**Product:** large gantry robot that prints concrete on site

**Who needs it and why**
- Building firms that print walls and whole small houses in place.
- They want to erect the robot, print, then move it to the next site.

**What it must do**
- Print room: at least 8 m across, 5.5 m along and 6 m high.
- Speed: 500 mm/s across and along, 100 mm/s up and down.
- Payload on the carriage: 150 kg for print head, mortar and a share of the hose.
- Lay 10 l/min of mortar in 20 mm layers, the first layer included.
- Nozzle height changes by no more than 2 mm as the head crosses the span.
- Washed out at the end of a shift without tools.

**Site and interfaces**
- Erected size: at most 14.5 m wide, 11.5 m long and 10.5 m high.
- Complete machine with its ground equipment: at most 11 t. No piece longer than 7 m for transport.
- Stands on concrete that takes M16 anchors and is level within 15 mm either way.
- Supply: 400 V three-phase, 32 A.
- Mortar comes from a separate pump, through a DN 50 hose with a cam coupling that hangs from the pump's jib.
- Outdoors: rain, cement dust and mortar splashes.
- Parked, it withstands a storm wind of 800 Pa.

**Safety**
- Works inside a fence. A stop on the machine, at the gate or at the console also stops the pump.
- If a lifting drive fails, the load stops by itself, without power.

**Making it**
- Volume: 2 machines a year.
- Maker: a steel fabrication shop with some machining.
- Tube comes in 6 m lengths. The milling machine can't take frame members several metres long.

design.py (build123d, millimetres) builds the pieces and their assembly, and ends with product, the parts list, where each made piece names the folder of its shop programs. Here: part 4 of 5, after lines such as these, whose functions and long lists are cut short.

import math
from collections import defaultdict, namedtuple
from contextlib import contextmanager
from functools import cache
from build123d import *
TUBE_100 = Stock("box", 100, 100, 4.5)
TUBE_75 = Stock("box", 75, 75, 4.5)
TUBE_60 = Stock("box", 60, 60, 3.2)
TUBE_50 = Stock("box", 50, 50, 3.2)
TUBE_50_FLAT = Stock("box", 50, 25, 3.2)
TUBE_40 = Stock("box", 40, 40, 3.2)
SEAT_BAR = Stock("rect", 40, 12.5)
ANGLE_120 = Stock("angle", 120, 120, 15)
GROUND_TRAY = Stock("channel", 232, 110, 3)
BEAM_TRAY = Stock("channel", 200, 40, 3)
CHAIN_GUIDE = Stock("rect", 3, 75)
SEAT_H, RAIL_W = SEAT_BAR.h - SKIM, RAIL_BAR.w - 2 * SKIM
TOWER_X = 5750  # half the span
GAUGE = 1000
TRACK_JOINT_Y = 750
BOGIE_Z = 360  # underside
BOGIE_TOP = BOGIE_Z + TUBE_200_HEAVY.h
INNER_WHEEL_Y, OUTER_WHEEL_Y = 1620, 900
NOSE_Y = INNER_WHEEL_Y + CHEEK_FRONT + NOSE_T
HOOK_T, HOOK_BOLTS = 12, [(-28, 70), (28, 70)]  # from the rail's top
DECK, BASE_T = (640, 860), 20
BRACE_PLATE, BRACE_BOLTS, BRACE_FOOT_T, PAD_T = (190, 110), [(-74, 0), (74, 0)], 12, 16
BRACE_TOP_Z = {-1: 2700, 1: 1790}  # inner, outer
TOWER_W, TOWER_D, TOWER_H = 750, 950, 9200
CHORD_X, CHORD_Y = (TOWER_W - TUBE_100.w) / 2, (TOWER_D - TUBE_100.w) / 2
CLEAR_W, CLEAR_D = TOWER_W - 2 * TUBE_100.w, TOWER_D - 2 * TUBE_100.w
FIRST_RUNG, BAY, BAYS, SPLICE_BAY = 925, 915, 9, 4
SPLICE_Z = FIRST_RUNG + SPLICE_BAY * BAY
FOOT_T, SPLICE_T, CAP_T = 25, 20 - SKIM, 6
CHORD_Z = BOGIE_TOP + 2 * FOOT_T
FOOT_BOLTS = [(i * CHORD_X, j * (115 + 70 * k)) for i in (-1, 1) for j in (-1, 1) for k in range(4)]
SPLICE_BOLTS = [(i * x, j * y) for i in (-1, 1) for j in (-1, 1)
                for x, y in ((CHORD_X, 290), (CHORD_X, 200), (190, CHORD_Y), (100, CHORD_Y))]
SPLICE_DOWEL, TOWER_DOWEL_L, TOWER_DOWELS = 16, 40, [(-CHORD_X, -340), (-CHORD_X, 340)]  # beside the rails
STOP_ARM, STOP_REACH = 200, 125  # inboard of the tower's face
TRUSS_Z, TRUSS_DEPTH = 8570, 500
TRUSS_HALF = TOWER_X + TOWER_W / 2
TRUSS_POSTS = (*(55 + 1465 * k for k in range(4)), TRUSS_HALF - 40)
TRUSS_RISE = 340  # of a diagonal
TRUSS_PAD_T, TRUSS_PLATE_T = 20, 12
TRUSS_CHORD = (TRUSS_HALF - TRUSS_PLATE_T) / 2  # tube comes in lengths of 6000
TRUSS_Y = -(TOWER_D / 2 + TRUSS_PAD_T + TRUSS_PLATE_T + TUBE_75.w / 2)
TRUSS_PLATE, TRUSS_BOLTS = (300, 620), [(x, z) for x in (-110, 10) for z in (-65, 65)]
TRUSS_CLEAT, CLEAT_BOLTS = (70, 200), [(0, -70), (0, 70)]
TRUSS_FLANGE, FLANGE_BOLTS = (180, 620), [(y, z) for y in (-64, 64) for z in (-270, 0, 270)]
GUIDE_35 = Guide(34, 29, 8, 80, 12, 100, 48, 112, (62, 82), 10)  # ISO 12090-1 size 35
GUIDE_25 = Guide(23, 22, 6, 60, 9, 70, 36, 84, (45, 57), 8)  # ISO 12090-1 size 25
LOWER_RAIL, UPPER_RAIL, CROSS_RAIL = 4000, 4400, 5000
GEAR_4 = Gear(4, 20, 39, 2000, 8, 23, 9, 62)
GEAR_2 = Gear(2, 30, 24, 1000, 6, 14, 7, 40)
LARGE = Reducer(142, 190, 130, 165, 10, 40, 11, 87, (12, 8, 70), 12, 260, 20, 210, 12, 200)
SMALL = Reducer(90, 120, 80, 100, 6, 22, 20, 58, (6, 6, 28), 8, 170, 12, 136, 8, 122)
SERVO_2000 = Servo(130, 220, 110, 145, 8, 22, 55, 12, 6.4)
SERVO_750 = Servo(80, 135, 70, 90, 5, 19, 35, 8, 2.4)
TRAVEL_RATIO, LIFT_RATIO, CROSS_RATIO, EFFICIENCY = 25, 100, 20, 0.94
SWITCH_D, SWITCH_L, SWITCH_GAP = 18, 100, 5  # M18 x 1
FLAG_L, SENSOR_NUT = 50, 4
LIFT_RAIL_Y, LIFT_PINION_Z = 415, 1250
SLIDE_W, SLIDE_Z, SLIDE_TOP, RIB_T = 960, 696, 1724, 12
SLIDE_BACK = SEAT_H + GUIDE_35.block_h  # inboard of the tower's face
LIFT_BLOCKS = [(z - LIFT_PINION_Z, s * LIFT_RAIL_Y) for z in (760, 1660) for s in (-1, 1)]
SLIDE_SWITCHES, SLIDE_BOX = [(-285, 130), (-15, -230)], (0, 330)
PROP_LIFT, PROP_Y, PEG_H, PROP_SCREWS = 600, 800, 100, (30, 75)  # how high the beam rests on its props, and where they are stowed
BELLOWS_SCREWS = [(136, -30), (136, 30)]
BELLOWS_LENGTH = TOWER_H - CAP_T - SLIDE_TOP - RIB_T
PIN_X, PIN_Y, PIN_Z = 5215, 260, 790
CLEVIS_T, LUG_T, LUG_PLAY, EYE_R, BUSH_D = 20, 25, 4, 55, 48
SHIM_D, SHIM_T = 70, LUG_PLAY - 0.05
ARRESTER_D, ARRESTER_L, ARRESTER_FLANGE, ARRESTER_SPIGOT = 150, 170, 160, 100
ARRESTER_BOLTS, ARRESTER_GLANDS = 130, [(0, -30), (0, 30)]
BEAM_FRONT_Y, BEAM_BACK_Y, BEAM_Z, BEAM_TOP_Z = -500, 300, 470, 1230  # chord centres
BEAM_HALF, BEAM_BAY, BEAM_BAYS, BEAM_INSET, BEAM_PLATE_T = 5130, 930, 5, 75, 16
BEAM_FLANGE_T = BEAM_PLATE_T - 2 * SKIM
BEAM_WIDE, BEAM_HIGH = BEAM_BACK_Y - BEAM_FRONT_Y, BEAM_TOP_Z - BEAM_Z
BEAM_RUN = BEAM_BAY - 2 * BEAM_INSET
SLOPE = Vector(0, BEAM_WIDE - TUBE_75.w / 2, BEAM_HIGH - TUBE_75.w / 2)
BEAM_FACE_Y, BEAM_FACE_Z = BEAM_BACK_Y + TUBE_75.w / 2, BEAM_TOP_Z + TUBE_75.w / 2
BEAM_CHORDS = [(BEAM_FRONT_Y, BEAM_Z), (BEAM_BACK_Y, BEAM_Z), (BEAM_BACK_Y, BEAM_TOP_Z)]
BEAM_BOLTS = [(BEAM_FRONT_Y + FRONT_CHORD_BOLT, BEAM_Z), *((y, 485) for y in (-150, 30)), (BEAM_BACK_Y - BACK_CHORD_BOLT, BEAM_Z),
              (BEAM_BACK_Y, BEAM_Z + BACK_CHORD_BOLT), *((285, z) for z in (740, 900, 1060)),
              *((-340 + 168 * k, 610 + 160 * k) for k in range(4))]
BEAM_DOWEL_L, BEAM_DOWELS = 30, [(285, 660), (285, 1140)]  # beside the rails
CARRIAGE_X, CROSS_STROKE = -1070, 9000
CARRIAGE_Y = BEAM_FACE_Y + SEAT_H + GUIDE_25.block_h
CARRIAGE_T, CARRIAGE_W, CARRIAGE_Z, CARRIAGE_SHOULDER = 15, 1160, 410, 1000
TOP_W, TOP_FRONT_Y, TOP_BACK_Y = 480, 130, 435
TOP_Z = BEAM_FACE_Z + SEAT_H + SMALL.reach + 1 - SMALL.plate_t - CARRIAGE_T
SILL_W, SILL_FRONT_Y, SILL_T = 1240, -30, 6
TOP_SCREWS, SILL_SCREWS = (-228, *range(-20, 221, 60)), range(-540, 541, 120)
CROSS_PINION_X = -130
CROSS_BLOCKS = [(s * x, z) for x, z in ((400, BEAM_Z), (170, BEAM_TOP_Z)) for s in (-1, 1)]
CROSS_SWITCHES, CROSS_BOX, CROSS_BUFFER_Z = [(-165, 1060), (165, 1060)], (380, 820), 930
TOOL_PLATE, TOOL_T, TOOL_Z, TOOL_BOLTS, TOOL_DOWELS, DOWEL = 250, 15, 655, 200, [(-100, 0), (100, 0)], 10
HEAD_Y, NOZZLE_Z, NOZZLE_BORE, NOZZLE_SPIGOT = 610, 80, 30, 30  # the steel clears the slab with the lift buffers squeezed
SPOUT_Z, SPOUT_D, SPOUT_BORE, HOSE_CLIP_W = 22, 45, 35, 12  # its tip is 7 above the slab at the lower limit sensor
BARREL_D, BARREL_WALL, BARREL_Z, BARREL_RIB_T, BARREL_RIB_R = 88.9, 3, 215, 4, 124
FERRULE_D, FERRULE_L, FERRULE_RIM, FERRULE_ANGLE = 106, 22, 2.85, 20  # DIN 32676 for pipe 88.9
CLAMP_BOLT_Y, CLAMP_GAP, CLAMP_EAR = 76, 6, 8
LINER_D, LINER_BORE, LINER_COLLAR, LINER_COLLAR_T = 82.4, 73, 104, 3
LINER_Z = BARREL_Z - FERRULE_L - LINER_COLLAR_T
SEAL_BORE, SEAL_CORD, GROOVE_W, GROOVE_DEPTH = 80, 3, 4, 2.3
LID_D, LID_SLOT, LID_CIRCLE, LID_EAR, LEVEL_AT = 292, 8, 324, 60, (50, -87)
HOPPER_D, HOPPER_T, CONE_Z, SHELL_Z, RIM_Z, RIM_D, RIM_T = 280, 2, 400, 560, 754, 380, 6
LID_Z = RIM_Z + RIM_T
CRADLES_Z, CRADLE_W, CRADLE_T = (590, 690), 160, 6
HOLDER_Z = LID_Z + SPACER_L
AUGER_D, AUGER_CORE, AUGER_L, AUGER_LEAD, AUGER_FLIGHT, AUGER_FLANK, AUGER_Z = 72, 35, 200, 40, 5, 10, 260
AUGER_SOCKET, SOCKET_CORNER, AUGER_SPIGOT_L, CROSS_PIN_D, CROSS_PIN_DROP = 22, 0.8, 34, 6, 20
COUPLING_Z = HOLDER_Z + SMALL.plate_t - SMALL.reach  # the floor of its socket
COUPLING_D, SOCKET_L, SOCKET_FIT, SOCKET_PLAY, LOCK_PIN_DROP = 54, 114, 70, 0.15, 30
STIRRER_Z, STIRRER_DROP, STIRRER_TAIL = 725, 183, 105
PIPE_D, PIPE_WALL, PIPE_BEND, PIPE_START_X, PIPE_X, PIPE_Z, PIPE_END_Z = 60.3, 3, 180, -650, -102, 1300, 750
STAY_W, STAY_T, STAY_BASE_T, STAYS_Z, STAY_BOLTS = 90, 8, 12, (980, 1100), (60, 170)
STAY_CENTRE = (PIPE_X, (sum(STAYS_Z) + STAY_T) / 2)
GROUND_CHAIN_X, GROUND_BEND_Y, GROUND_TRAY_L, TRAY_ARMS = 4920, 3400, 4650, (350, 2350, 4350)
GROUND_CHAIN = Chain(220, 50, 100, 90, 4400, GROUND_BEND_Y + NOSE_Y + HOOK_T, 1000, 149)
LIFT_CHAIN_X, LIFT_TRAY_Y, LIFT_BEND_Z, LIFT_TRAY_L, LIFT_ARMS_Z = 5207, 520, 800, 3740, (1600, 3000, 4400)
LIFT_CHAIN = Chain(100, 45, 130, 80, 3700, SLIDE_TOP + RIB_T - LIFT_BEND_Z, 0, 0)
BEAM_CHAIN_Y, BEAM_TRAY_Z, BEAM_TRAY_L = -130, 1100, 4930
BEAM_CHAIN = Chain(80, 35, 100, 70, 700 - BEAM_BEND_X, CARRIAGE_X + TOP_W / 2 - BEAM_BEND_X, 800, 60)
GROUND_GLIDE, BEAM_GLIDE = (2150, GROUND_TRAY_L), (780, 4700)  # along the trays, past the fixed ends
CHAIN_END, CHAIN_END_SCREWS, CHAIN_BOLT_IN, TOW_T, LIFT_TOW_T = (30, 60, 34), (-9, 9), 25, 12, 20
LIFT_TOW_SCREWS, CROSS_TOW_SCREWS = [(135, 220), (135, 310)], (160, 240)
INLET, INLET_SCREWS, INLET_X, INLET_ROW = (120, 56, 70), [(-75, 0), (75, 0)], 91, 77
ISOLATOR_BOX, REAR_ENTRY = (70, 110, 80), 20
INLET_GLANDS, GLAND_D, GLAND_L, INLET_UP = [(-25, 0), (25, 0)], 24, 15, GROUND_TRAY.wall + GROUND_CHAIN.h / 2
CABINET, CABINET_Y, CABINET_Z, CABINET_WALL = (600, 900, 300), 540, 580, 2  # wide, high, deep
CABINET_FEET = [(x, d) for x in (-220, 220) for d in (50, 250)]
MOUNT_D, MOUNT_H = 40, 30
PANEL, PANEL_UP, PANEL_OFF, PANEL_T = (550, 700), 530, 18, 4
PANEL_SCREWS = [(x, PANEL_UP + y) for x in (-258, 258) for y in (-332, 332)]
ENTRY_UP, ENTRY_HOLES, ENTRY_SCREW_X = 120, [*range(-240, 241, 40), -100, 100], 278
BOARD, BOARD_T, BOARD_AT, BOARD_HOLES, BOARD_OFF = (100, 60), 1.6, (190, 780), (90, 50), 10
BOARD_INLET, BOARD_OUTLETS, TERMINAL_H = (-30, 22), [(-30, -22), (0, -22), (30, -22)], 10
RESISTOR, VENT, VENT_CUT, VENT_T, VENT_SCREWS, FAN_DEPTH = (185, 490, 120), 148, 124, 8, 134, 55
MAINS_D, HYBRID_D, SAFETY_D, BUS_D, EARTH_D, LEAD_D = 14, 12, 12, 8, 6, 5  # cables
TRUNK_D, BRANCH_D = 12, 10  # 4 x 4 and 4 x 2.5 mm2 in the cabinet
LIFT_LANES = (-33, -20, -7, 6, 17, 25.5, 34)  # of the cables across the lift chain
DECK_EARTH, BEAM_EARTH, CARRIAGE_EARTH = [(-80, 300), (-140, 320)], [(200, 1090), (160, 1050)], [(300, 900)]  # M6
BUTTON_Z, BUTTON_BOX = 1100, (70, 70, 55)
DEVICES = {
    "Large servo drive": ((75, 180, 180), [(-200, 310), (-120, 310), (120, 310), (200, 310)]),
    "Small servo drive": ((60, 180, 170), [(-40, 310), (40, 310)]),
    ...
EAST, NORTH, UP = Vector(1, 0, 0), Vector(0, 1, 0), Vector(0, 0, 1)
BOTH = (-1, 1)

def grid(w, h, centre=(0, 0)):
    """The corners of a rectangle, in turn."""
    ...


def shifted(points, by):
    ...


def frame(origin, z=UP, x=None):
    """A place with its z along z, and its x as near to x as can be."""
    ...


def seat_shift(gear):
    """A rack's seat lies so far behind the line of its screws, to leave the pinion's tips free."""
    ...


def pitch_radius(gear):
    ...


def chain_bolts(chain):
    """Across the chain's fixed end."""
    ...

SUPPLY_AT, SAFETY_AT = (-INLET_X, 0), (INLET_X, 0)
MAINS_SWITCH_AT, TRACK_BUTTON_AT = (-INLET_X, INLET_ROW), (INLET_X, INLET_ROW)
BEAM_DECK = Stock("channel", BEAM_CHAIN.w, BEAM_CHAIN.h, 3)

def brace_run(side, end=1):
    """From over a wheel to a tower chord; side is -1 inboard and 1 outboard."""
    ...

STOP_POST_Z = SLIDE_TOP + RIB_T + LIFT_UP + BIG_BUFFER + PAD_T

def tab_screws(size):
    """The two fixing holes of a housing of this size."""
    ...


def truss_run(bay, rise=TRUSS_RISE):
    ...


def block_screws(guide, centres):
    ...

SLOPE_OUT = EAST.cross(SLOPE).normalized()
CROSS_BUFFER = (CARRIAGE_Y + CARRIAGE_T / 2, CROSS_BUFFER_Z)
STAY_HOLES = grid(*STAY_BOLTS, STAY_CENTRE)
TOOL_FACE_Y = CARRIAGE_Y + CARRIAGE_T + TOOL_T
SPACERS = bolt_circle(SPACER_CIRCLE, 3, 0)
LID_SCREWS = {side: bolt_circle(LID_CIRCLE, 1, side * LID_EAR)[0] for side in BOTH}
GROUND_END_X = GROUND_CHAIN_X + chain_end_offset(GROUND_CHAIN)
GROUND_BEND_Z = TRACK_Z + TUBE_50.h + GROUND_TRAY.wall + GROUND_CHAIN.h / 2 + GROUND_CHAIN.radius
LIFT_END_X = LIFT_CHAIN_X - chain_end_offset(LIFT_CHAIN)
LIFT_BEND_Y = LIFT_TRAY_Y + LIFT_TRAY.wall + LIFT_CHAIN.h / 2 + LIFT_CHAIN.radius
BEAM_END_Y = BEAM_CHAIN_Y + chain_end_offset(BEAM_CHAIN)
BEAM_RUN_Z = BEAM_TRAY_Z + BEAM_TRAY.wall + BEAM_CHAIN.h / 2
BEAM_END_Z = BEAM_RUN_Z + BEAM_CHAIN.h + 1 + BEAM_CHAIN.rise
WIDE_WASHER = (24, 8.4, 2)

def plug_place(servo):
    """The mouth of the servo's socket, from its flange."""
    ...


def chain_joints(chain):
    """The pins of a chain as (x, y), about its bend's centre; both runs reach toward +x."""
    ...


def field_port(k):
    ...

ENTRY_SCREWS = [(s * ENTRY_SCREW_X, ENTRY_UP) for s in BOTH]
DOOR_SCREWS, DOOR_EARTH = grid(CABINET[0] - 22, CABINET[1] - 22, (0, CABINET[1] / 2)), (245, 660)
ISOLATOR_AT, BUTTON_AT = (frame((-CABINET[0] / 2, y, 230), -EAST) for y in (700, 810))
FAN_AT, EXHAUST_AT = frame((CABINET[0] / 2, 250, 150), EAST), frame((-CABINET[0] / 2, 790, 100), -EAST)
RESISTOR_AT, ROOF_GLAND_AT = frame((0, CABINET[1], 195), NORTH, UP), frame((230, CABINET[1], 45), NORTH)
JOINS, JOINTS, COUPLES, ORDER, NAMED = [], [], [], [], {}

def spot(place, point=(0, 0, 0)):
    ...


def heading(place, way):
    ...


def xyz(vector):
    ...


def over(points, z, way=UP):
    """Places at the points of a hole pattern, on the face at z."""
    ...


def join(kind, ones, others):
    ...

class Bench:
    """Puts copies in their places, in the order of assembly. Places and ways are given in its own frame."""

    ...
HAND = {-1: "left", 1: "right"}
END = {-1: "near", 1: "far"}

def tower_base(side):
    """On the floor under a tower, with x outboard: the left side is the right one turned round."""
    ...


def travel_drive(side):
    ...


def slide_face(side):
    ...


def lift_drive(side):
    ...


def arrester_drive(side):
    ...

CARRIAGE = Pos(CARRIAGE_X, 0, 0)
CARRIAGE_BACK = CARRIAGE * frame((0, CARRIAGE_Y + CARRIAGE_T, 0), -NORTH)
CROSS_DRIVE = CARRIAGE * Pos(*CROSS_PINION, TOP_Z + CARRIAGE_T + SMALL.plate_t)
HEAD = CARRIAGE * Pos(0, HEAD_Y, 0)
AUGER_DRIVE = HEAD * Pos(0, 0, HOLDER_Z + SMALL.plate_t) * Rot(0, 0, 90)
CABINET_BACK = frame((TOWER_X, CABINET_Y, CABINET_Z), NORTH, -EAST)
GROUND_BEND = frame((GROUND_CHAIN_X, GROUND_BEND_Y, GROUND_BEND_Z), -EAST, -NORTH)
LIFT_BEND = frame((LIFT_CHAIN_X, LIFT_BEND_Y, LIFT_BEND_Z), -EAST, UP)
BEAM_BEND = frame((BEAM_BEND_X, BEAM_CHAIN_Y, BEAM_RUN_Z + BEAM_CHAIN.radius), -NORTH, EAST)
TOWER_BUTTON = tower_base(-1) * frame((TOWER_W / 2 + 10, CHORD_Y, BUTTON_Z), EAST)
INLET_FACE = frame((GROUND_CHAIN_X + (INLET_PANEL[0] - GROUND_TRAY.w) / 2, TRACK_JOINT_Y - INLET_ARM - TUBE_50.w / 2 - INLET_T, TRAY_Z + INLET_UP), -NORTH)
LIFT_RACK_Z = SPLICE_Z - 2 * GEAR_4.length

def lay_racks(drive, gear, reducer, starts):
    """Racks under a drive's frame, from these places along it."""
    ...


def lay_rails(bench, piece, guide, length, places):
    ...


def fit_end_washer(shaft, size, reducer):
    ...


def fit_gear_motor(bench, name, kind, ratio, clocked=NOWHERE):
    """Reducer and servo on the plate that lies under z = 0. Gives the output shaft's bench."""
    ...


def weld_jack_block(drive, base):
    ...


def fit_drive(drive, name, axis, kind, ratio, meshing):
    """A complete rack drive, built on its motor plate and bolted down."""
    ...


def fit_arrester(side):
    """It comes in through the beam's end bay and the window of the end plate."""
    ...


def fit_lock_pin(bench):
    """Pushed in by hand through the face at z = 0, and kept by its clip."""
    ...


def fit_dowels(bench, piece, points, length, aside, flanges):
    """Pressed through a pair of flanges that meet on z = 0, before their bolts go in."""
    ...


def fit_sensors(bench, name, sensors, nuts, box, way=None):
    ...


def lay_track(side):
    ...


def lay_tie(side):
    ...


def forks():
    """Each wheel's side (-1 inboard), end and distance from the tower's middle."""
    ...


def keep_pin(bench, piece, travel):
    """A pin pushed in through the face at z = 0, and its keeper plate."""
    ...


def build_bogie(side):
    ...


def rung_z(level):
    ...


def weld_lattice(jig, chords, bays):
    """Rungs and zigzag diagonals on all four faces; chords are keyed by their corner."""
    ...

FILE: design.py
def build_tower_section(side, up):
    """The lower (up = -1) or upper section, with its rails and racks."""
    which, face_x, start = "Upper" if up > 0 else "Lower", -TOWER_W / 2, SPLICE_Z + up * SPLICE_T
    base, corners = Bench("portal", tower_base(side)), [(i, j) for i in BOTH for j in BOTH]
    with base.group(f"{HAND[side]} {which.lower()} tower section") as jig:
        flange = NAMED[side, up, "flange"] = jig.put("Tower flange", frame((0, 0, SPLICE_Z), UP * up))
        posts = jig.put(f"{which} chord", *[frame((i * CHORD_X, j * CHORD_Y, start), UP * up) for i, j in corners], way=UP * up, weld=flange)
        chords = dict(zip(corners, posts))
        if up < 0:
            jig.put("Tower foot", Pos(0, 0, CHORD_Z - FOOT_T), way=-UP, weld=posts)
        rungs = weld_lattice(jig, chords, range(SPLICE_BAY, BAYS) if up > 0 else range(SPLICE_BAY))
        rack_y = -pitch_radius(GEAR_4) - GEAR_4.screw_back
        post = jig.put(f"{which} rack post", frame((face_x + TUBE_50_FLAT.h / 2, rack_y, start), UP * up, NORTH), way=-EAST, weld=rungs + flange)
        length = UPPER_RAIL if up > 0 else LOWER_RAIL
        seats = [("Tower rack seat", rack_y - seat_shift(GEAR_4), 2 * GEAR_4.length, post),
                 *[(f"{which} rail seat", s * LIFT_RAIL_Y, length, [chords[-1, s]]) for s in BOTH]]
        for piece, y, run, under in seats:
            jig.put(piece, frame((face_x - SEAT_BAR.h / 2, y, SPLICE_Z + run * (up > 0)), -UP, -NORTH), way=-EAST, weld=under)
        flag = frame((-CHORD_X - TUBE_50.w / 2, SLIDE_SWITCHES[up > 0][1], rung_z(BAYS - 1 if up > 0 else 0)), -EAST)
        jig.put("Switch flag", flag, way=-EAST, weld=[rungs[-(up > 0)]])
        if up > 0:
            jig.put("Tower cap", Pos(0, 0, TOWER_H - CAP_T), weld=list(chords.values()))
            arm = jig.put("Stop arm", frame((face_x, 0, TOWER_H - CAP_T - TUBE_100.h / 2), -EAST), way=-EAST, weld=[chords[-1, 0, 0]])
            stop = jig.put("Stop post", Pos(face_x - STOP_REACH, 0, STOP_POST_Z), way=-EAST, weld=arm)
            pad = jig.at(frame((face_x - STOP_REACH, 0, STOP_POST_Z), -UP))
            pad.put("Buffer pad", weld=stop)
            for (piece, _, _, place), chord in zip(truss_mounts(side), (1, -1, -1)):
                Bench("portal", place, jig.steps).put(piece, weld=[chords[chord, -side]])
        else:
            weld_lower_fittings(jig, side, chords)
        rails = [frame((face_x - SEAT_H, s * LIFT_RAIL_Y, SPLICE_Z), -EAST, UP * up) for s in BOTH]
        lay_rails(jig, f"{which} lift rail", GUIDE_35, length, rails)
        starts = [LIFT_RACK_Z - LIFT_PINION_Z + (k + 1 + up) * GEAR_4.length for k in range(2)]
        NAMED[side, up, "lift rack"] = lay_racks(Bench("portal", lift_drive(side), jig.steps), GEAR_4, LARGE, starts)
        if up > 0:
            NAMED[side, "high buffer"] = pad.put("Large buffer", Pos(0, 0, PAD_T))
    if up > 0:
        fit_dowels(base.at(Pos(0, 0, SPLICE_Z)), "Tower dowel", TOWER_DOWELS, TOWER_DOWEL_L, -EAST, flange + NAMED[side, -1, "flange"])
    for outward, reach in ((EAST, CHORD_X), (-EAST, CHORD_X), (NORTH, CHORD_Y), (-NORTH, CHORD_Y)):
        row = [point for point in (SPLICE_BOLTS if up > 0 else FOOT_BOLTS) if Vector(point).dot(outward) == reach]
        if up > 0:
            base.through_bolts(20, 65, over(row, SPLICE_Z + SPLICE_T), 2 * SPLICE_T, outward)
        elif row:
            base.bolts(24, 50, over(row, CHORD_Z), outward)


def weld_lower_fittings(jig, side, chords):
    for s, end, _ in forks():
        place = frame((s * CHORD_X - end * BRACE_PLATE[0] / 2, end * TOWER_D / 2, BRACE_TOP_Z[s]), EAST * end, NORTH * end)
        jig.put("Brace bracket", place, way=NORTH * end, weld=[chords[s, end]])
    if side < 0:
        Bench("portal", TOWER_BUTTON, jig.steps).put("Button plate", Pos(0, 0, -10), weld=[chords[1, 1]])
    else:
        arms = jig.put("Lift tray arm", *[Pos(-CHORD_X, TOWER_D / 2, z) for z in LIFT_ARMS_Z], way=NORTH, weld=[chords[-1, 1]])
        jig.put("Lift tray", Pos(LIFT_CHAIN_X - TOWER_X, LIFT_TRAY_Y, LIFT_BEND_Z), way=-EAST, weld=arms)


def fit_braces(side):
    base = Bench("portal", tower_base(side))
    for s, end, y in forks():
        foot = base.at(Pos(s * GAUGE / 2, end * y, BOGIE_TOP + PAD_T + BRACE_FOOT_T))
        run = brace_run(s, end)
        with foot.group(f"{HAND[side]} {END[end * side]} {'outer' if s > 0 else 'inner'} brace", NORTH * end) as jig:
            tube = jig.put("Outer brace" if s > 0 else "Inner brace", frame((0, 0, 0), run, UP))
            jig.put("Brace foot", Pos(0, 0, -BRACE_FOOT_T), way=-UP, weld=tube)
            jig.put("Brace pad", Pos(run), weld=tube)
        foot.bolts(12, 25, over(BRACE_BOLTS, 0))
        foot.at(Pos(run)).bolts(12, 30, over(BRACE_BOLTS, PAD_T + ANGLE_120.wall))


def build_slide(side):
    with Bench("beam", tower_base(side)).group(f"{HAND[side]} slide", travel=SPLICE_Z - CHORD_Z) as jig:
        face = Bench("beam", slide_face(side), jig.steps)
        back = face.put("Slide plate")
        NAMED[side, "rib"] = jig.put("Slide top rib", frame((-TOWER_W / 2, 0, SLIDE_TOP), UP, -EAST), weld=back)
        NAMED[side, "foot"] = jig.put("Slide foot", frame((-TOWER_W / 2, 0, SLIDE_Z - BASE_T), UP, -EAST), way=-UP, weld=back)
        cheeks = [y * PIN_Y + s * (LUG_T / 2 + LUG_PLAY + CLEVIS_T / 2) - CLEVIS_T / 2 for y in BOTH for s in BOTH]
        jig.put("Clevis" if side > 0 else "Slotted clevis", *[frame((PIN_X - TOWER_X, y, PIN_Z), NORTH, -EAST) for y in cheeks], way=-EAST, weld=back)
        weld_jack_block(Bench("beam", lift_drive(side), jig.steps), back)
        face.put("Lift block", *over(LIFT_BLOCKS, 0), way=-UP)
        face.screws(GUIDE_35.tap, 35, over(block_screws(GUIDE_35, LIFT_BLOCKS), BASE_T))


def stow_prop(side):
    """On the bogie's inner side beam, clear of the slide and the beam."""
    base = Bench("portal", tower_base(side))
    base.put("Slide prop", Pos(-GAUGE / 2, -PROP_Y, BOGIE_TOP))
    screws = [frame((-GAUGE / 2, -PROP_Y - TUBE_100.w / 2, BOGIE_TOP + z), -NORTH) for z in PROP_SCREWS]
    base.put("Wing screw", *screws, way=-NORTH, travel=20)


def fit_bellows(side):
    base, names = Bench("portal", tower_base(side)), []
    for s in BOTH:
        foot = base.at(frame((-TOWER_W / 2, s * LIFT_RAIL_Y, SLIDE_TOP + RIB_T), UP, -EAST))
        names += foot.put("Bellows", way=EAST, travel=60)
        foot.screws(6, 10, over(BELLOWS_SCREWS, BELLOWS_LENGTH - 3, -UP))
        foot.at(body="beam").screws(6, 10, over(BELLOWS_SCREWS, 3))
    return names


# ------------------------------------------------------------------ top truss
def truss_mounts(side):
    """The pad on the tower, the plate on the truss, their bolts and their place, at each fixing."""
    wide = frame((side * (TRUSS_HALF - TRUSS_PLATE[0] / 2), -TOWER_D / 2, TRUSS_Z + TRUSS_DEPTH / 2), -NORTH, EAST * side)
    cleats = [frame((side * (TOWER_X - CHORD_X), -TOWER_D / 2, TRUSS_Z + z), -NORTH) for z in (0, TRUSS_DEPTH)]
    return [("Truss pad", "Truss plate", TRUSS_BOLTS, wide), *[("Cleat pad", "Truss cleat", CLEAT_BOLTS, place) for place in cleats]]


def build_truss():
    middle = TRUSS_Z + TRUSS_DEPTH / 2
    for side in BOTH:
        with Bench("portal").group(f"{HAND[side]} truss half", -NORTH) as jig:
            flange = jig.put("Truss flange", frame((0, TRUSS_Y, middle), EAST * side))
            chords, posts = 2 * flange, []
            for start in (TRUSS_PLATE_T, TRUSS_PLATE_T + TRUSS_CHORD):
                chords = [jig.put("Truss chord", frame((side * start, TRUSS_Y, TRUSS_Z + z), EAST * side), way=EAST * side, weld=[inner])[0]
                          for z, inner in zip((0, TRUSS_DEPTH), chords)]
                places = [Pos(side * x, TRUSS_Y, TRUSS_Z + TUBE_75.h / 2) for x in TRUSS_POSTS if start < x < start + TRUSS_CHORD]
                posts += jig.put("Truss post", *places, way=-NORTH, weld=chords)
            for bay, x in enumerate(TRUSS_POSTS[:-1]):
                run = truss_run(bay, TRUSS_RISE * (-1) ** bay)
                place = frame((side * (x + TUBE_60.w / 2), TRUSS_Y, middle - run.Z / 2), (side * run.X, 0, run.Z), EAST * side)
                jig.put("Truss end diagonal" if bay == 3 else "Truss diagonal", place, way=-NORTH, weld=posts[bay:bay + 2])
            for (_, piece, _, place), to in zip(truss_mounts(side), (chords, chords[:1], chords[1:])):
                jig.put(piece, place * Pos(0, 0, TRUSS_PAD_T), way=NORTH, weld=to)
        Bench("portal").bolts(16, 30, [place * bolt for _, _, points, place in truss_mounts(side) for bolt in over(points, TRUSS_PAD_T + TRUSS_PLATE_T)])
    Bench("portal", frame((0, TRUSS_Y, middle), EAST)).through_bolts(16, 45, over(FLANGE_BOLTS, TRUSS_PLATE_T), 2 * TRUSS_PLATE_T)


# ------------------------------------------------------------------ crossbeam and carriage
def build_beam_half(jig, side):
    along, half = EAST * side, TUBE_75.w / 2

    def section(x, thickness):
        return frame((side * x - thickness * (side < 0), 0, 0), EAST)

    flange = NAMED[side, "beam flange"] = jig.put("Beam flange", section(0, BEAM_FLANGE_T))
    chords = front, back, top = jig.put("Beam chord", *[frame((side * BEAM_FLANGE_T, y, z), along) for y, z in BEAM_CHORDS], way=along, weld=flange)
    nodes = [along * BEAM_BAY * k for k in range(BEAM_BAYS + 1)]
    floor, wall, slope = Vector(0, BEAM_FRONT_Y + half, BEAM_Z), Vector(0, BEAM_BACK_Y, BEAM_Z + half), Vector(0, BEAM_FRONT_Y, BEAM_Z + half)
    jig.put("Floor post", *[frame(node + floor, NORTH) for node in nodes[1:]], way=-UP, weld=[front, back])
    uprights = jig.put("Back post", *[Pos(node + wall) for node in nodes[1:]], way=NORTH, weld=[back, top])
    rafters = jig.put("Slope post", *[frame(node + slope, SLOPE, UP) for node in nodes[1:]], way=SLOPE_OUT, weld=[front, top])
    bays = [((a + b) / 2, along * (BEAM_RUN * (-1) ** k)) for k, (a, b) in enumerate(zip(nodes, nodes[1:]))]
    jig.put("Floor diagonal", *[frame(mid - run / 2 + floor, run + NORTH * (BEAM_WIDE - 2 * half), NORTH) for mid, run in bays], way=-UP, weld=[front, back])
    jig.put("Back diagonal", *[frame(mid + run / 2 + wall, UP * (BEAM_HIGH - 2 * half) - run, UP) for mid, run in bays], way=NORTH, weld=[back, top])
    for s in BOTH:
        places = [frame(mid + run / 2 + slope, SLOPE - run, SLOPE_OUT) for mid, run in bays if s * run.X < 0]
        jig.put(f"{HAND[s].capitalize()} slope diagonal", *places, way=SLOPE_OUT, weld=[front, top])
    for chord, z in ((back, BEAM_Z), (top, BEAM_TOP_Z)):
        jig.put("Beam rail seat", frame((min(0, side * CROSS_RAIL), BEAM_FACE_Y + SEAT_BAR.h / 2, z), EAST, -UP), way=NORTH, weld=[chord])
    seat_y = BEAM_BACK_Y - seat_shift(GEAR_2)
    jig.put("Beam rack seat", frame((max(0, side * CROSS_RAIL), seat_y, BEAM_FACE_Z + SEAT_BAR.h / 2), -EAST, -NORTH), weld=[top])
    end = jig.put("Beam end plate", section(BEAM_HALF, BEAM_PLATE_T), way=along, weld=chords)
    eyes = [frame((side * PIN_X, s * PIN_Y - LUG_T / 2, PIN_Z), NORTH, along) for s in BOTH]
    lugs = jig.put("Beam lug", *eyes, way=along, weld=end)
    jig.put("Switch flag", frame(nodes[-1] + (0, BEAM_BACK_Y + TUBE_40.w / 2, CROSS_SWITCHES[0][1]), NORTH), way=NORTH, weld=uprights[-1:])
    brackets = [jig.put("Tray bracket", section(BEAM_BAY * (k + 1) - CAP_T / 2, CAP_T), weld=[rafters[k]])[0] for k in range(0, BEAM_BAYS, 2)]
    trough = jig.at(frame((0, BEAM_CHAIN_Y, BEAM_TRAY_Z), along, NORTH * side))
    bed = trough.put(f"{HAND[side].capitalize()} beam tray", way=NORTH, weld=brackets)
    guides = [Pos(s * ((BEAM_CHAIN.w + CHAIN_GUIDE.w) / 2 + 3), BEAM_TRAY.wall + CHAIN_GUIDE.h / 2, 0) for s in BOTH]
    if side > 0:
        trough.put("Beam glide deck", frame((0, BEAM_TRAY.wall + BEAM_DECK.h, BEAM_GLIDE[0]), UP, -EAST), way=NORTH, weld=bed)
    trough.put("Chain guide", *guides, way=NORTH, weld=bed)
    for bush, lug in zip(jig.put("Beam bush", *eyes, way=NORTH, travel=40), lugs):
        join("press", [bush], [lug])
    lay_rails(jig, "Cross rail", GUIDE_25, CROSS_RAIL, [frame((0, BEAM_FACE_Y + SEAT_H, z), NORTH, along) for z in (BEAM_Z, BEAM_TOP_Z)])
    first = min(0, side * CROSS_RAIL) - CARRIAGE_X - CROSS_PINION_X
    NAMED[side, "cross rack"] = lay_racks(jig.at(CROSS_DRIVE), GEAR_2, SMALL, range(first, first + CROSS_RAIL, GEAR_2.length))
    jig.screws(6, 10, [frame((side * BEAM_HALF, *point), -along) for point in BEAM_EARTH])
    NAMED[side, "cross buffer"] = jig.put("Small buffer", frame((side * BEAM_HALF, *CROSS_BUFFER), -along), way=-along, travel=30)


def build_carriage(bench):
    back, flat, edge_y = bench.at(CARRIAGE_BACK), bench.at(CARRIAGE), CARRIAGE_Y + CARRIAGE_T / 2
    back.put("Carriage back")
    back.put("Cross block", *over(CROSS_BLOCKS, CARRIAGE_T, -UP))
    back.screws(GUIDE_25.tap, 25, over(block_screws(GUIDE_25, CROSS_BLOCKS), 0, -UP))
    join("press", back.put("Dowel", *over(shifted(TOOL_DOWELS, (0, TOOL_Z)), -10), way=-UP, travel=30), ["Carriage back-1"])
    back.screws(6, 10, over(CARRIAGE_EARTH, 0, -UP))
    flat.put("Carriage top", Pos(0, 0, TOP_Z))
    flat.screws(6, 30, over([(x, edge_y) for x in TOP_SCREWS], TOP_Z + CARRIAGE_T))
    flat.put("Carriage sill", Pos(0, 0, CARRIAGE_Z - SILL_T), way=-UP)
    flat.screws(6, 20, over([(x, edge_y) for x in SILL_SCREWS], CARRIAGE_Z - SILL_T, -UP))


def build_beam():
    with Bench("beam").group("crossbeam", [UP * 200, NORTH * -800, UP * 3000, NORTH * -3000]) as trestles:
        with trestles.group("left beam half") as jig:
            build_beam_half(jig, -1)
        with trestles.at(body="carriage").group("carriage", EAST, SILL_W - CARRIAGE_X) as bench:
            build_carriage(bench)
        with trestles.group("right beam half", EAST) as jig:
            build_beam_half(jig, 1)
        joint = frame((0, 0, 0), EAST)
        fit_dowels(trestles.at(joint), "Beam dowel", BEAM_DOWELS, BEAM_DOWEL_L, EAST, NAMED[-1, "beam flange"] + NAMED[1, "beam flange"])
        for k, outward in enumerate((-UP, NORTH, UP / 2 - NORTH)):
            row = over(BEAM_BOLTS[4 * k:4 * k + 4], BEAM_FLANGE_T)
            trestles.at(joint).through_bolts(20, 55, row, 2 * BEAM_FLANGE_T, heading(joint.inverse(), outward))
    for side in BOTH:
        shims = [frame((side * PIN_X, PIN_Y + s * (LUG_T + LUG_PLAY) / 2 - SHIM_T / 2, PIN_Z), NORTH) for s in BOTH]
        Bench("beam").put("Lug shim", *shims, way=[UP * 100, NORTH * -1100, UP * 500])
        for s in BOTH:
            face = frame((side * PIN_X, s * (PIN_Y - LUG_T / 2 - LUG_PLAY - CLEVIS_T), PIN_Z), NORTH * -s, EAST * s)
            keep_pin(Bench("beam", face), "Beam pin", 90)
        fit_arrester(side)
        sensors = over(SLIDE_SWITCHES, TUBE_50.w / 2 + SWITCH_GAP - SLIDE_BACK)
        fit_sensors(Bench("beam", slide_face(side)), f"{HAND[side]} slide", sensors, over(SLIDE_SWITCHES, BASE_T),
                    Pos(*SLIDE_BOX, BASE_T), [UP * 85, NORTH * -side * 900])
        fit_drive(Bench("beam", lift_drive(side)), f"{HAND[side]} lift", "lift", "Lift", LIFT_RATIO, NAMED[side, -1, "lift rack"])
    fit_drive(Bench("carriage", CROSS_DRIVE), "cross", "cross", "Small", CROSS_RATIO, NAMED[-1, "cross rack"])
    reach = CARRIAGE_Y + CARRIAGE_T - BEAM_BACK_Y - TUBE_40.w / 2 - FLAG_L - SWITCH_GAP
    fit_sensors(Bench("carriage", CARRIAGE_BACK), "carriage", over(CROSS_SWITCHES, reach, -UP), over(CROSS_SWITCHES, 0, -UP),
                frame((*CROSS_BOX, 0), -UP))


def weld_hopper(jig):
    shell = jig.put("Hopper shell", Pos(0, 0, SHELL_Z))
    cone = jig.put("Hopper cone", Pos(0, 0, CONE_Z + HOPPER_T), way=-UP, weld=shell)
    barrel = jig.put("Barrel", Pos(0, 0, BARREL_Z), way=-UP, weld=cone)
    jig.put("Barrel flange", Pos(0, 0, BARREL_Z - FERRULE_L), way=-UP, weld=barrel)
    for turn in range(45, 360, 90):
        jig.at(Rot(0, 0, turn)).put("Barrel rib", frame((0, BARREL_RIB_T / 2, CONE_Z), -NORTH), way=EAST, travel=120, weld=barrel + cone)
    cradles = jig.put("Hopper cradle", *[Pos(0, 0, z) for z in CRADLES_Z], way=-NORTH, weld=shell)
    jig.put("Hopper rim", Pos(0, 0, RIM_Z), weld=shell)
    jig.put("Tool plate", frame((0, TOOL_FACE_Y - HEAD_Y, TOOL_Z), -NORTH), way=-NORTH, weld=cradles)


def fit_auger_drive(head):
    top, washer = HOLDER_Z + SMALL.plate_t, WIDE_WASHER[2]
    head.put("Holder spacer", *over(SPACERS, LID_Z))
    for point in SPACERS:
        aside = EAST * math.copysign(1, point[0])
        head.put("Wide washer", *over([point], RIM_Z, -UP), way=[UP * -20, aside * 300])
        head.bolts(8, 20, over([point], RIM_Z - washer, -UP), aside)
    with head.group("auger drive") as bench:
        bench.put("Motor holder", Pos(0, 0, HOLDER_Z))
        shaft = fit_gear_motor(Bench("carriage", AUGER_DRIVE, bench.steps), "auger", "Small", CROSS_RATIO)
        with shaft.at(Pos(0, 0, -SMALL.reach)).group("coupling and stirrer", -UP, 100) as jig:
            coupling = jig.put("Auger coupling")
            jig.put("Stirrer", frame((0, 0, STIRRER_Z - COUPLING_Z), UP, -NORTH), way=-NORTH, travel=30, weld=coupling)
        fit_end_washer(shaft, "Small", SMALL)
    head.put("Wide washer", *over(SPACERS, top), travel=20)
    head.screws(8, 25, over(SPACERS, top + washer))


def fit_auger(head):
    """For washing, with the beam on its props, 600 up, and the isolator locked, auger, liner and nozzle come out downward without tools."""
    turning = head.at(body="auger")
    with turning.at(Pos(0, 0, AUGER_Z + AUGER_L)).group("auger on its shaft", -UP, 720) as jig:
        shaft = jig.put("Auger shaft")
        screw = jig.put("Auger", Pos(0, 0, -AUGER_L), way=-UP)
        join("press", jig.put("Cross pin", frame((0, -AUGER_CORE / 2, -CROSS_PIN_DROP), NORTH), way=NORTH, travel=60), shaft + screw)
    fit_lock_pin(turning.at(frame((0, COUPLING_D / 2, COUPLING_Z - LOCK_PIN_DROP), NORTH, -EAST)))


def fit_nozzle(head):
    head.put("Barrel liner", Pos(0, 0, LINER_Z), way=-UP)
    with head.group("nozzle", -UP, 50) as bench:
        nozzle = bench.put("Nozzle", Pos(0, 0, NOZZLE_Z))
        bench.put("Nozzle seal", Pos(0, 0, LINER_Z - GROOVE_DEPTH / 2))
        spout = bench.put("Spout", Pos(0, 0, SPOUT_Z), way=-UP, travel=50)
        join("clamp", spout, nozzle + bench.put("Spout clip", Pos(0, 0, NOZZLE_Z + (NOZZLE_SPIGOT - HOSE_CLIP_W) / 2), way=-UP, travel=100))
    joint = head.at(Pos(0, 0, LINER_Z + LINER_COLLAR_T / 2))
    for s in BOTH:
        join("clamp", joint.put("Nozzle clamp", frame((0, 0, 0), UP, EAST * s), way=EAST * s, travel=80), nozzle + ["Barrel flange-1"])
    bolts, nuts = ([frame((s * (CLAMP_GAP / 2 + CLAMP_EAR), end * CLAMP_BOLT_Y, 0), EAST * s, UP) for end in BOTH] for s in BOTH)
    joint.bolts(8, 35, bolts)
    joint.put("Wing nut", *nuts, way=EAST, travel=30)


def fit_lid(head):
    lid = head.at(Pos(0, 0, LID_Z))
    with lid.group("guard and level sensor", [NORTH * -12, (EAST - NORTH) * 25, EAST * 350]) as bench:
        bench.put("Hopper guard")
        bench.put("Level sensor", Pos(*LEVEL_AT))
        bench.put("Thin lock nut", Pos(*LEVEL_AT, RIM_T))
    lid.put("Hopper hatch", way=[NORTH * 12, (EAST + NORTH) * 250])
    lid.put("Wing screw", *over(LID_SCREWS.values(), RIM_T), travel=20)


def build_head():
    carriage = Bench("carriage", HEAD)
    with carriage.group("print head", NORTH) as head:
        weld_hopper(head)
        fit_auger_drive(head)
        fit_auger(head)
        fit_nozzle(head)
        fit_lid(head)
    back = Bench("carriage", CARRIAGE_BACK)
    back.bolts(12, 30, over(grid(TOOL_BOLTS, TOOL_BOLTS, (0, TOOL_Z)), CARRIAGE_T))
    with carriage.group("feed pipe", [UP * 45, NORTH * 40, UP * 700]) as jig:
        pipe, stays = jig.put("Feed pipe", Pos(PIPE_START_X, 0, PIPE_Z)), []
        for z in reversed(STAYS_Z):
            stays += jig.put("Pipe stay", Pos(PIPE_X, 0, z), way=-UP, travel=450, weld=pipe)
        Bench("carriage", CARRIAGE_BACK, jig.steps).put("Stay base", Pos(*STAY_CENTRE, -STAY_BASE_T), weld=stays)
        jig.put("Hose coupling", Pos(PIPE_START_X, 0, PIPE_Z), way=-EAST, weld=pipe)
    back.bolts(8, 25, over(STAY_HOLES, -STAY_BASE_T, -UP), -EAST)


# ------------------------------------------------------------------ chains and cabinet
def fit_chain(piece, chain, bend, end, fixed, moving, way, arm=TOW_T):
    Bench(fixed).unit((piece, bend), (f"{piece} end", end, moving), way=way)
    tongue = [frame((chain.fixed_run + CHAIN_BOLT_IN, 4 - chain.radius - chain.h / 2, z), NORTH) for z in chain_bolts(chain)]
    Bench(fixed, bend).through_bolts(6, 16, tongue, 4 + GROUND_TRAY.wall)
    Bench(moving, end).screws(6, 20 if arm == TOW_T else 30, over([(0, v) for v in CHAIN_END_SCREWS], arm))


def fit_inlet():
    panel = Bench("ground", INLET_FACE)
    for piece, at in (("Supply connector", SUPPLY_AT), ("Safety connector", SAFETY_AT)):
        panel.put(piece, Pos(*at), travel=100)
        panel.screws(6, 12, over(shifted(INLET_SCREWS, at), 4))
    for piece, size, at in (("Track isolator", ISOLATOR_BOX, MAINS_SWITCH_AT), ("Track stop button", BUTTON_BOX, TRACK_BUTTON_AT)):
        lying = panel.at(Pos(*at) * Rot(0, 0, 90))
        lying.put(piece, travel=100)
        lying.screws(4, 10, over(tab_screws(size), 4))


def fit_ground_chain():
    end = frame((GROUND_END_X, -NOSE_Y - HOOK_T, GROUND_BEND_Z + GROUND_CHAIN.radius), -NORTH)
    fit_chain("Ground chain", GROUND_CHAIN, GROUND_BEND, end, "ground", "portal", UP)


def fit_upper_chains():
    end = Pos(LIFT_END_X, LIFT_BEND_Y + LIFT_CHAIN.radius, SLIDE_TOP + RIB_T)
    Bench("beam", end).put("Lift tow arm", travel=50)
    Bench("beam").screws(6, 30, over([(TOWER_X - TOWER_W / 2 - u, y) for u, y in LIFT_TOW_SCREWS], SLIDE_TOP + RIB_T + LIFT_TOW_T))
    fit_chain("Lift chain", LIFT_CHAIN, LIFT_BEND, end, "portal", "beam", [NORTH * 400, EAST * -400], LIFT_TOW_T)
    arm = Bench("carriage", CARRIAGE * frame((TOP_W / 2, 0, 0), EAST))
    arm.put("Cross tow arm", travel=50)
    arm.screws(6, 25, over([(y, TOP_Z + CARRIAGE_T / 2) for y in CROSS_TOW_SCREWS], TOW_T))
    fit_chain("Beam chain", BEAM_CHAIN, BEAM_BEND, arm.base * Pos(BEAM_END_Y, BEAM_END_Z), "beam", "carriage", UP)


def build_cabinet():
    inside = Bench("portal", CABINET_BACK)
    inside.put("Cabinet mount", *[frame((x, -MOUNT_H, d), NORTH) for x, d in CABINET_FEET], way=NORTH, travel=30)
    with inside.group("cabinet", travel=350) as bench:
        case = bench.put("Cabinet")
        bench.put("Cable entry", way=-UP)
        bench.screws(5, 16, over(ENTRY_SCREWS, -8, -UP))
        bench.put("Mounting panel", Pos(0, 0, PANEL_OFF))
        panel = bench.at(Pos(0, 0, PANEL_OFF + PANEL_T))
        panel.screws(8, 16, over(PANEL_SCREWS, 0))
        for piece, (size, places) in DEVICES.items():
            panel.put(piece, *over(places, 0))
        panel.screws(4, 10, over([tab for size, places in DEVICES.values() for place in places for tab in shifted(tab_screws(size), place)], 4))
        panel.put("Board spacer", *over(grid(*BOARD_HOLES, BOARD_AT), 0))
        panel.put("Fuse board", Pos(*BOARD_AT, BOARD_OFF))
        panel.screws(3, 6, over(grid(*BOARD_HOLES, BOARD_AT), BOARD_OFF + BOARD_T))
        for piece, place in (("Filter fan", FAN_AT), ("Outlet filter", EXHAUST_AT)):
            bench.at(place).put(piece)
            bench.at(place).screws(4, 16, over(grid(VENT_SCREWS, VENT_SCREWS), VENT_T))
        bench.at(RESISTOR_AT).put("Braking resistor")
        bench.at(RESISTOR_AT).screws(4, 10, over(tab_screws(RESISTOR), 4))
        for piece, place in (("Isolator", ISOLATOR_AT), ("Cabinet stop button", BUTTON_AT)):
            join("clamp", bench.at(place).put(piece), case)  # its own ring nut draws it against the wall
    inside.bolts(8, 12, [frame((x, CABINET_WALL, d), NORTH) for x, d in CABINET_FEET])
    inside.put("Cabinet door", Pos(0, 0, CABINET[2]))
    inside.screws(6, 30, over(DOOR_SCREWS, CABINET[2] + 20))
    button = Bench("portal", TOWER_BUTTON)
    button.put("Tower stop button")
    button.screws(4, 10, over(tab_screws(BUTTON_BOX), 4))


def erect():
    """The whole machine, from the ground up. Gives the bellows."""
    for side in BOTH:
        lay_track(side)
        lay_tie(side)
    for side in BOTH:
        build_bogie(side)
        build_tower_section(side, -1)
        fit_braces(side)
        build_slide(side)
        build_tower_section(side, 1)
    build_truss()
    fit_inlet()
    fit_ground_chain()
    build_beam()
    bellows = fit_bellows(-1) + fit_bellows(1)
    fit_upper_chains()
    build_cabinet()
    build_head()
    for side in BOTH:
        stow_prop(side)
    return bellows


# ------------------------------------------------------------------ cables
# Fixed runs are tied to each rung and post that they pass; the ties and the earth leads' lugs aren't drawn
GREEN_YELLOW, SAFETY_YELLOW = "#8fb81f plastic", "#e8c21a plastic"


def cable(d, *stretches, finish="light grey rubber"):
    """A cable through corners; each stretch is (body, point, point, ...). Corners are rounded to five diameters where there is room."""
    corners = [(body, Vector(point)) for body, *points in stretches for point in points]
    legs = [b - a for (_, a), (_, b) in zip(corners, corners[1:])]
    through = [(*corners[0], legs[0])]
    for (body, point), before, after in zip(corners[1:], legs, legs[1:]):
        back = min(5 * d * math.tan(math.radians(before.get_angle(after)) / 2) + 1, 0.49 * before.length, 0.49 * after.length)
        through += [(body, point - before.normalized() * back, before), (body, point + after.normalized() * back, after)]
    through.append((*corners[-1], legs[-1]))
    return {"d": d, "finish": finish, "through": [[body, xyz(point), xyz(way.normalized())] for body, point, way in through]}


def in_chain(chain, bend, across):
    """The way through a chain from its fixed end, and the point where it leaves the moving end."""
    def curved(x, y):
        return x < 1 or y > -chain.radius and not chain.ramp < x < chain.moving_run - chain.ramp

    pins = chain_joints(chain)
    inside = [spot(bend, (x, y, across)) for x, y in [pins[0], *(pin for pin in pins[1:-1] if curved(*pin))]]
    return inside, spot(bend, (*pins[-1], across))


ISOLATOR_BACK = spot(ISOLATOR_AT, UP * -52)


def in_cabinet(*points):
    return [spot(CABINET_BACK, point) for point in points]


def terminal(piece, k=0, across=0, up=0):
    """On the front of a device, in the cabinet's frame."""
    size, places = DEVICES[piece]
    return Vector(places[k][0] + across, places[k][1] + up, PANEL_OFF + PANEL_T + size[2])


def board_terminal(point):
    return Vector(*shifted([point], BOARD_AT)[0], PANEL_OFF + PANEL_T + BOARD_OFF + BOARD_T + TERMINAL_H)

def from_drive(piece, k):
    """From the plug under a drive, through the entry strip, into the tower."""
    x, y, _ = terminal(piece, k, up=-DEVICES[piece][0][1] / 2)
    return in_cabinet((x, y, 140), (x, ENTRY_UP, 140), (x, ENTRY_UP, -340))


def from_terminal(point, hole):
    return in_cabinet(point, (point.X, point.Y, 260), (hole, ENTRY_UP, 260), (hole, ENTRY_UP, -340))


def to_servo(drive, reducer, servo):
    plug = plug_place(servo) + UP * reducer.length
    return spot(drive, plug + UP * 80), spot(drive, plug)


def to_port(box, k, rise=70):
    return spot(NAMED[box + " box"], field_port(k) + UP * rise), spot(NAMED[box + " box"], field_port(k))


def cabinet_wiring():
    def link(d, a, b, finish="black rubber"):
        level = max(a.Z, b.Z, terminal("Power supply").Z) + 7 * d
        return cable(d, ("portal", *in_cabinet(a, (a.X, a.Y, level), (b.X, b.Y, level), b)), finish=finish)

    def from_wall(d, a, b, finish="black rubber"):
        return cable(d, ("portal", *in_cabinet(a, a + EAST * 110, (a.X + 110, b.Y, a.Z), (b.X, b.Y, a.Z), b)), finish=finish)

    def looped(d, source, devices, up, finish="black rubber"):
        """From a source to the first of a row of devices, and on from each to the next."""
        starts = [source, *[device + (10, up, 0) for device in devices]]
        return [link(d, start, device + (-10, up, 0), finish) for start, device in zip(starts, devices)]

    def branch(k, breaker, pair):
        near, far = pair
        return [link(TRUNK_D, terminal("Contactor", 1, 14 * (k - 1), -30), breaker + NORTH * 30),
                link(BRANCH_D, breaker - NORTH * 30, near + NORTH * 70), link(BRANCH_D, near + NORTH * 45, far + NORTH * 45)]

    large, small = ([terminal(piece, k) for k in range(len(DEVICES[piece][1]))] for piece in ("Large servo drive", "Small servo drive"))
    drives = sorted(large + small, key=lambda point: point.X)
    x, roof, z = ROOF_GLAND_AT.position
    chopper, bar, stud = large[3] + NORTH * 75, terminal("Earth bar", up=45), Vector(*DOOR_EARTH, CABINET[2] + 4)
    resistor = [(x, roof + 70, RESISTOR_AT.position.Z - RESISTOR[0] / 2), (x, roof + 70, z), (x, roof - 70, z), (x, roof - 70, 240)]
    return [
        # Earth
        from_wall(EARTH_D, ISOLATOR_BACK + UP * 7, terminal("Earth bar", up=15), GREEN_YELLOW),  # the mains cable's earth core, unswitched
        cable(EARTH_D, ("portal", *in_cabinet(bar, bar + UP * 120, stud - UP * 90, stud)), finish=GREEN_YELLOW),
        # 400 V
        from_wall(TRUNK_D, ISOLATOR_BACK - NORTH * 6, terminal("Main breaker", up=30)),
        link(TRUNK_D, terminal("Main breaker", up=-25), terminal("Mains filter", up=-65)),
        link(TRUNK_D, terminal("Mains filter", 0, -15, 40), terminal("Contactor", 0, up=30)),
        link(TRUNK_D, terminal("Contactor", 0, up=-30), terminal("Contactor", 1, up=30)),
        *branch(0, terminal("Large drive breaker", 0), large[1::-1]),
        *branch(1, terminal("Small drive breaker"), small[::-1]),
        *branch(2, terminal("Large drive breaker", 1), large[2:]),
        link(TRUNK_D, large[1] + (22, 28, 0), large[2] + (-22, 28, 0)),  # ties the travel's DC link to the lift's, which has the braking resistor
        cable(BUS_D, ("portal", *in_cabinet(*resistor, chopper + UP * 70, chopper)), finish="black rubber"),
        link(TRUNK_D, terminal("Mains filter", up=65), terminal("Control breaker", up=30)),
        *[link(BUS_D, terminal("Control breaker", 0, 10 - 20 * k, -30), terminal("Power supply", k, -15, -50)) for k in range(2)],
        # 24 V for the controls, with a lead of its own to each load but the drives, which are looped on one
        link(LEAD_D, terminal("Power supply", 0, 15, 50), board_terminal(BOARD_INLET)),
        link(LEAD_D, terminal("Power supply", 0, -15, 50), terminal("Motion controller", 0, 10, 40)),
        link(LEAD_D, terminal("Power supply", 0, -15, 30), terminal("Safety controller", 0, 10, 35)),
        link(LEAD_D, terminal("Power supply", 0, 15, -40), spot(FAN_AT, (40, VENT_CUT / 2 - 1, -35))),
        *looped(LEAD_D, terminal("Power supply", 0, -15, 0), drives, -20),
        # 24 V for the brakes, through the fourth poles of both contactors
        link(LEAD_D, terminal("Power supply", 1, -15, 0), terminal("Contactor", 0, 15, 30)),
        link(LEAD_D, terminal("Contactor", 0, 15, -30), terminal("Contactor", 1, 15, 30)),
        *looped(LEAD_D, terminal("Contactor", 1, 15, -15), large, 10),
        # Bus
        *looped(LEAD_D, terminal("Motion controller", 0, -40, -30), drives, -45),
        *[link(LEAD_D, board_terminal(outlet) + EAST * 5, terminal("Motion controller", 0, 45, 12 * k - 20))
          for k, outlet in enumerate(BOARD_OUTLETS)],  # the field lines' data pairs run on past the terminals
        # Stop: the button, the request to ramp down, the contactors' coils and mirror contacts, and two channels of torque-off
        from_wall(LEAD_D, spot(BUTTON_AT, UP * -47), terminal("Safety controller", up=-20), SAFETY_YELLOW),
        link(LEAD_D, terminal("Safety controller", 0, -10, 35), terminal("Motion controller", 0, 40, 25)),
        *[link(LEAD_D, terminal("Safety controller", 0, 20 * k - 5, -38), terminal("Contactor", k), SAFETY_YELLOW) for k in range(2)],
        *looped(LEAD_D, terminal("Safety controller", 0, -25, -38), drives, -70, SAFETY_YELLOW),
    ]


def behind_inlet(at, gland, depth):
    """A cable's end so far behind the inlet panel's face, and a point 115 behind that face."""
    return [spot(INLET_FACE, (*shifted([gland], at)[0], -z)) for z in (depth, GLAND_L + 100)]


def supply_wiring():
    """Mains, network and stop circuits, from the inlet panel through the ground chain and over the bogie."""
    (mains_in, network_in), (safety_in, button_in) = ([behind_inlet(at, gland, GLAND_L) for gland in INLET_GLANDS] for at in (SUPPLY_AT, SAFETY_AT))
    switched, unswitched = (behind_inlet(MAINS_SWITCH_AT, gland, 0) for gland in INLET_GLANDS)
    cables = [cable(MAINS_D, ("ground", *mains_in, *unswitched[::-1]), finish="black rubber"),
              cable(BUS_D, ("ground", *button_in, *behind_inlet(TRACK_BUTTON_AT, (0, 0), 0)[::-1]), finish=SAFETY_YELLOW)]
    mains = in_cabinet(*[ISOLATOR_BACK + move for move in ((0, 6, 0), (110, 6, 0), (110, -200, 0), (-20, -300, 0))],
                       (ENTRY_HOLES[0] - 25, ENTRY_UP + 110, 160), (ENTRY_HOLES[0], ENTRY_UP, 160), (ENTRY_HOLES[0], ENTRY_UP, -340))
    network = from_terminal(terminal("Motion controller", up=-30), ENTRY_HOLES[2])
    safety = from_terminal(terminal("Safety controller", 0, -22, -15), ENTRY_HOLES[13])
    for d, across, start, inside, finish in ((MAINS_D, 40, switched, mains, "black rubber"), (BUS_D, 0, network_in, network, "black rubber"),
                                             (SAFETY_D, -40, safety_in, safety, SAFETY_YELLOW)):
        laid, end = in_chain(GROUND_CHAIN, GROUND_BEND, across)
        mouth, turn, goal = (end.X, TRACK_JOINT_Y - GROUND_TRAY_L, laid[0].Z), end - NORTH * (140 + across), inside[-1]
        cables.append(cable(d, ("ground", *start, mouth, *laid[1:]),
                            ("portal", end, turn, (turn.X, turn.Y, BOGIE_TOP + 20), (TOWER_X - CHORD_X + across, turn.Y, BOGIE_TOP + 20),
                             (goal.X, -OUTER_WHEEL_Y, BOGIE_TOP + 20), (goal.X, -TOWER_D / 2 - 100, goal.Z), *inside[-2::-1]), finish=finish))
    return cables


def bogie_wiring():
    """To the right bogie directly, and to the left one over the top truss."""
    motor = to_servo(travel_drive(1), LARGE, SERVO_2000)
    start = from_drive("Large servo drive", 1)
    line, port = from_terminal(board_terminal(BOARD_OUTLETS[0]), ENTRY_HOLES[6]), to_port("right bogie", 5, 290)
    cables = [cable(HYBRID_D, ("portal", *start, (start[-1].X, start[-1].Y, motor[0].Z), *motor)), cable(BUS_D, ("portal", *line, *port))]
    bond, screw = from_terminal(terminal("Earth bar", up=-30), ENTRY_HOLES[8]), Vector(*DECK_EARTH[0], BOGIE_Z + 6) + EAST * TOWER_X
    cables.append(cable(EARTH_D, ("portal", *bond[:-1], (screw.X, screw.Y, bond[-1].Z), screw), finish=GREEN_YELLOW))
    button = [spot(TOWER_BUTTON, (-BUTTON_BOX[0] / 2 - x, 0, z)) for x, z in ((140, -300), (140, 25), (0, 25))]
    lines = [(HYBRID_D, from_drive("Large servo drive", 0), to_servo(travel_drive(-1), LARGE, SERVO_2000)),
             (BUS_D, from_terminal(board_terminal(BOARD_OUTLETS[1]), ENTRY_HOLES[10]), to_port("left bogie", 5, 500)),
             (BUS_D, from_terminal(terminal("Safety controller", 0, -10, 5), ENTRY_HOLES[4]), button)]
    for k, (d, start, end) in enumerate(lines):
        x, y, high, behind = TOWER_X - CLEAR_W / 2 + 60 + 14 * k, 12 - CLEAR_D / 2, TRUSS_Z + 130, TRUSS_Y + TUBE_75.w / 2 + 12
        level = TRUSS_Z + 14 * (k - 1)
        climb = [(x, y, 1300), (x, y, high), (x, behind, high), (x - 200, behind, high), (x - 400, behind, level),
                 (300, behind, level), (100, TRUSS_Y + TRUSS_FLANGE[0] / 2 + 10, level)]
        cables.append(cable(d, ("portal", *start, start[-1] + UP * 250, *climb, *[(-x, y, z) for x, y, z in reversed(climb)], *end)))
    return cables


def beam_wiring():
    """Up the right tower, through the lift chain, and on along the beam's tray."""
    def lifted(k, start):
        laid, end = in_chain(LIFT_CHAIN, LIFT_BEND, LIFT_LANES[k])
        x, y, high = TOWER_X - CLEAR_W / 2 + 12 + 14 * k, CLEAR_D / 2 - 20, SPLICE_Z + 330 + 14 * k
        fixed = ("portal", *start, start[-1] + UP * 250, (x, y, 1300), (x, y, high), (x, laid[0].Y, high), (laid[0].X, laid[0].Y, high), *laid[1:])
        return fixed, ("beam", end, end + UP * 100, (BEAM_HALF - 60 - 14 * k, end.Y - 150, end.Z + 100), (BEAM_HALF - 60 - 14 * k, 100, 1450))

    def crossing(k, drop_x):
        laid, end = in_chain(BEAM_CHAIN, BEAM_BEND, 14 * (k - 1.5))
        return (("beam", (drop_x, end.Y, 1450), (drop_x, end.Y, BEAM_RUN_Z), *laid[1:]),
                ("carriage", end, end + EAST * 90, (end.X + 90, end.Y, TOP_Z + 60)))

    def along_tray(y, drop_x, end_x):
        """Down in front of the right motor, under it, and along behind the chain's guides."""
        front, low = BEAM_CHAIN_Y - 70, BEAM_RUN_Z - 8
        return (drop_x, front, 1450), (drop_x, front, low), (drop_x, y, low), (end_x, y, low)

    def on_end_plate(k, x):
        y, z = BEAM_EARTH[k]
        return (x, y, 1400), (x, y, z), (BEAM_HALF - 6, y, z)

    def to_arrester(side, k):
        return [spot(arrester_drive(side), (*ARRESTER_GLANDS[k], ARRESTER_L + rise)) for rise in (120, 0)]

    def tray_to_arrester(side):
        lead = to_arrester(side, side < 0)
        return [(lead[0].X, BEAM_CHAIN_Y + 90, BEAM_RUN_Z - 8), *lead]

    trip = to_arrester(1, 1)
    right, left = (to_servo(lift_drive(side), LARGE, SERVO_2000) for side in (1, -1))
    beside = right[0] + NORTH * (SERVO_2000.side + 35)  # along the right motor, clear of the carriage's cables at the end of its stroke
    cross, auger = to_servo(CROSS_DRIVE, SMALL, SERVO_750), to_servo(AUGER_DRIVE, SMALL, SERVO_750)
    port, far = to_port("carriage", 5), to_port("left slide", 5, 140)
    deck = [Vector(*DECK_EARTH[1], BOGIE_Z + rise) + EAST * TOWER_X for rise in (6, 300)]
    bond = [spot(CARRIAGE_BACK, (*CARRIAGE_EARTH[0], -rise)) for rise in (70, 6)]
    return [
        cable(HYBRID_D, *lifted(0, from_drive("Large servo drive", 2)), ("beam", (BEAM_HALF - 60, beside.Y, beside.Z), beside, *right)),
        cable(HYBRID_D, *lifted(1, from_drive("Large servo drive", 3)),
              ("beam", *along_tray(BEAM_CHAIN_Y + 60, 5060, left[0].X), (left[0].X, BEAM_CHAIN_Y + 60, left[0].Z), *left), finish="black rubber"),
        cable(HYBRID_D, *lifted(2, from_drive("Small servo drive", 0)), *crossing(0, 5030),
              ("carriage", (cross[0].X + 110, TOP_FRONT_Y + 90, TOP_Z + 60), cross[0] + (110, -60, 0), *cross)),
        cable(HYBRID_D, *lifted(3, from_drive("Small servo drive", 1)), *crossing(1, 5010), ("carriage", (auger[0].X, auger[0].Y, TOP_Z + 60), auger[1])),
        cable(BUS_D, *lifted(4, from_terminal(board_terminal(BOARD_OUTLETS[2]), ENTRY_HOLES[12])), ("beam", (5185, 200, 1450), *to_port("right slide", 5, 60))),
        cable(BUS_D, ("beam", *to_port("right slide", 3)[::-1], (5175, 200, 1450)), *crossing(2, 4990), ("carriage", (port[0].X, port[0].Y, TOP_Z + 60), *port)),
        cable(BUS_D, ("beam", *to_port("right slide", 4, 80)[::-1], (5165, 200, 1450), *along_tray(BEAM_CHAIN_Y + 78, 5080, far[0].X), *far)),
        cable(BUS_D, *lifted(6, from_terminal(terminal("Safety controller", 0, 15, 5), ENTRY_HOLES[14])),
              ("beam", (trip[0].X, 100, PIN_Z + 200), *trip), finish=SAFETY_YELLOW),
        cable(BUS_D, ("beam", *tray_to_arrester(1)[::-1], *tray_to_arrester(-1)), finish=SAFETY_YELLOW),
        cable(EARTH_D, *lifted(5, deck), ("beam", *on_end_plate(0, 5000)), finish=GREEN_YELLOW),
        cable(EARTH_D, ("beam", *on_end_plate(1, 5060)[::-1]), *crossing(3, 4970), ("carriage", (bond[0].X, bond[0].Y, TOP_Z + 60), *bond),
              finish=GREEN_YELLOW),
    ]
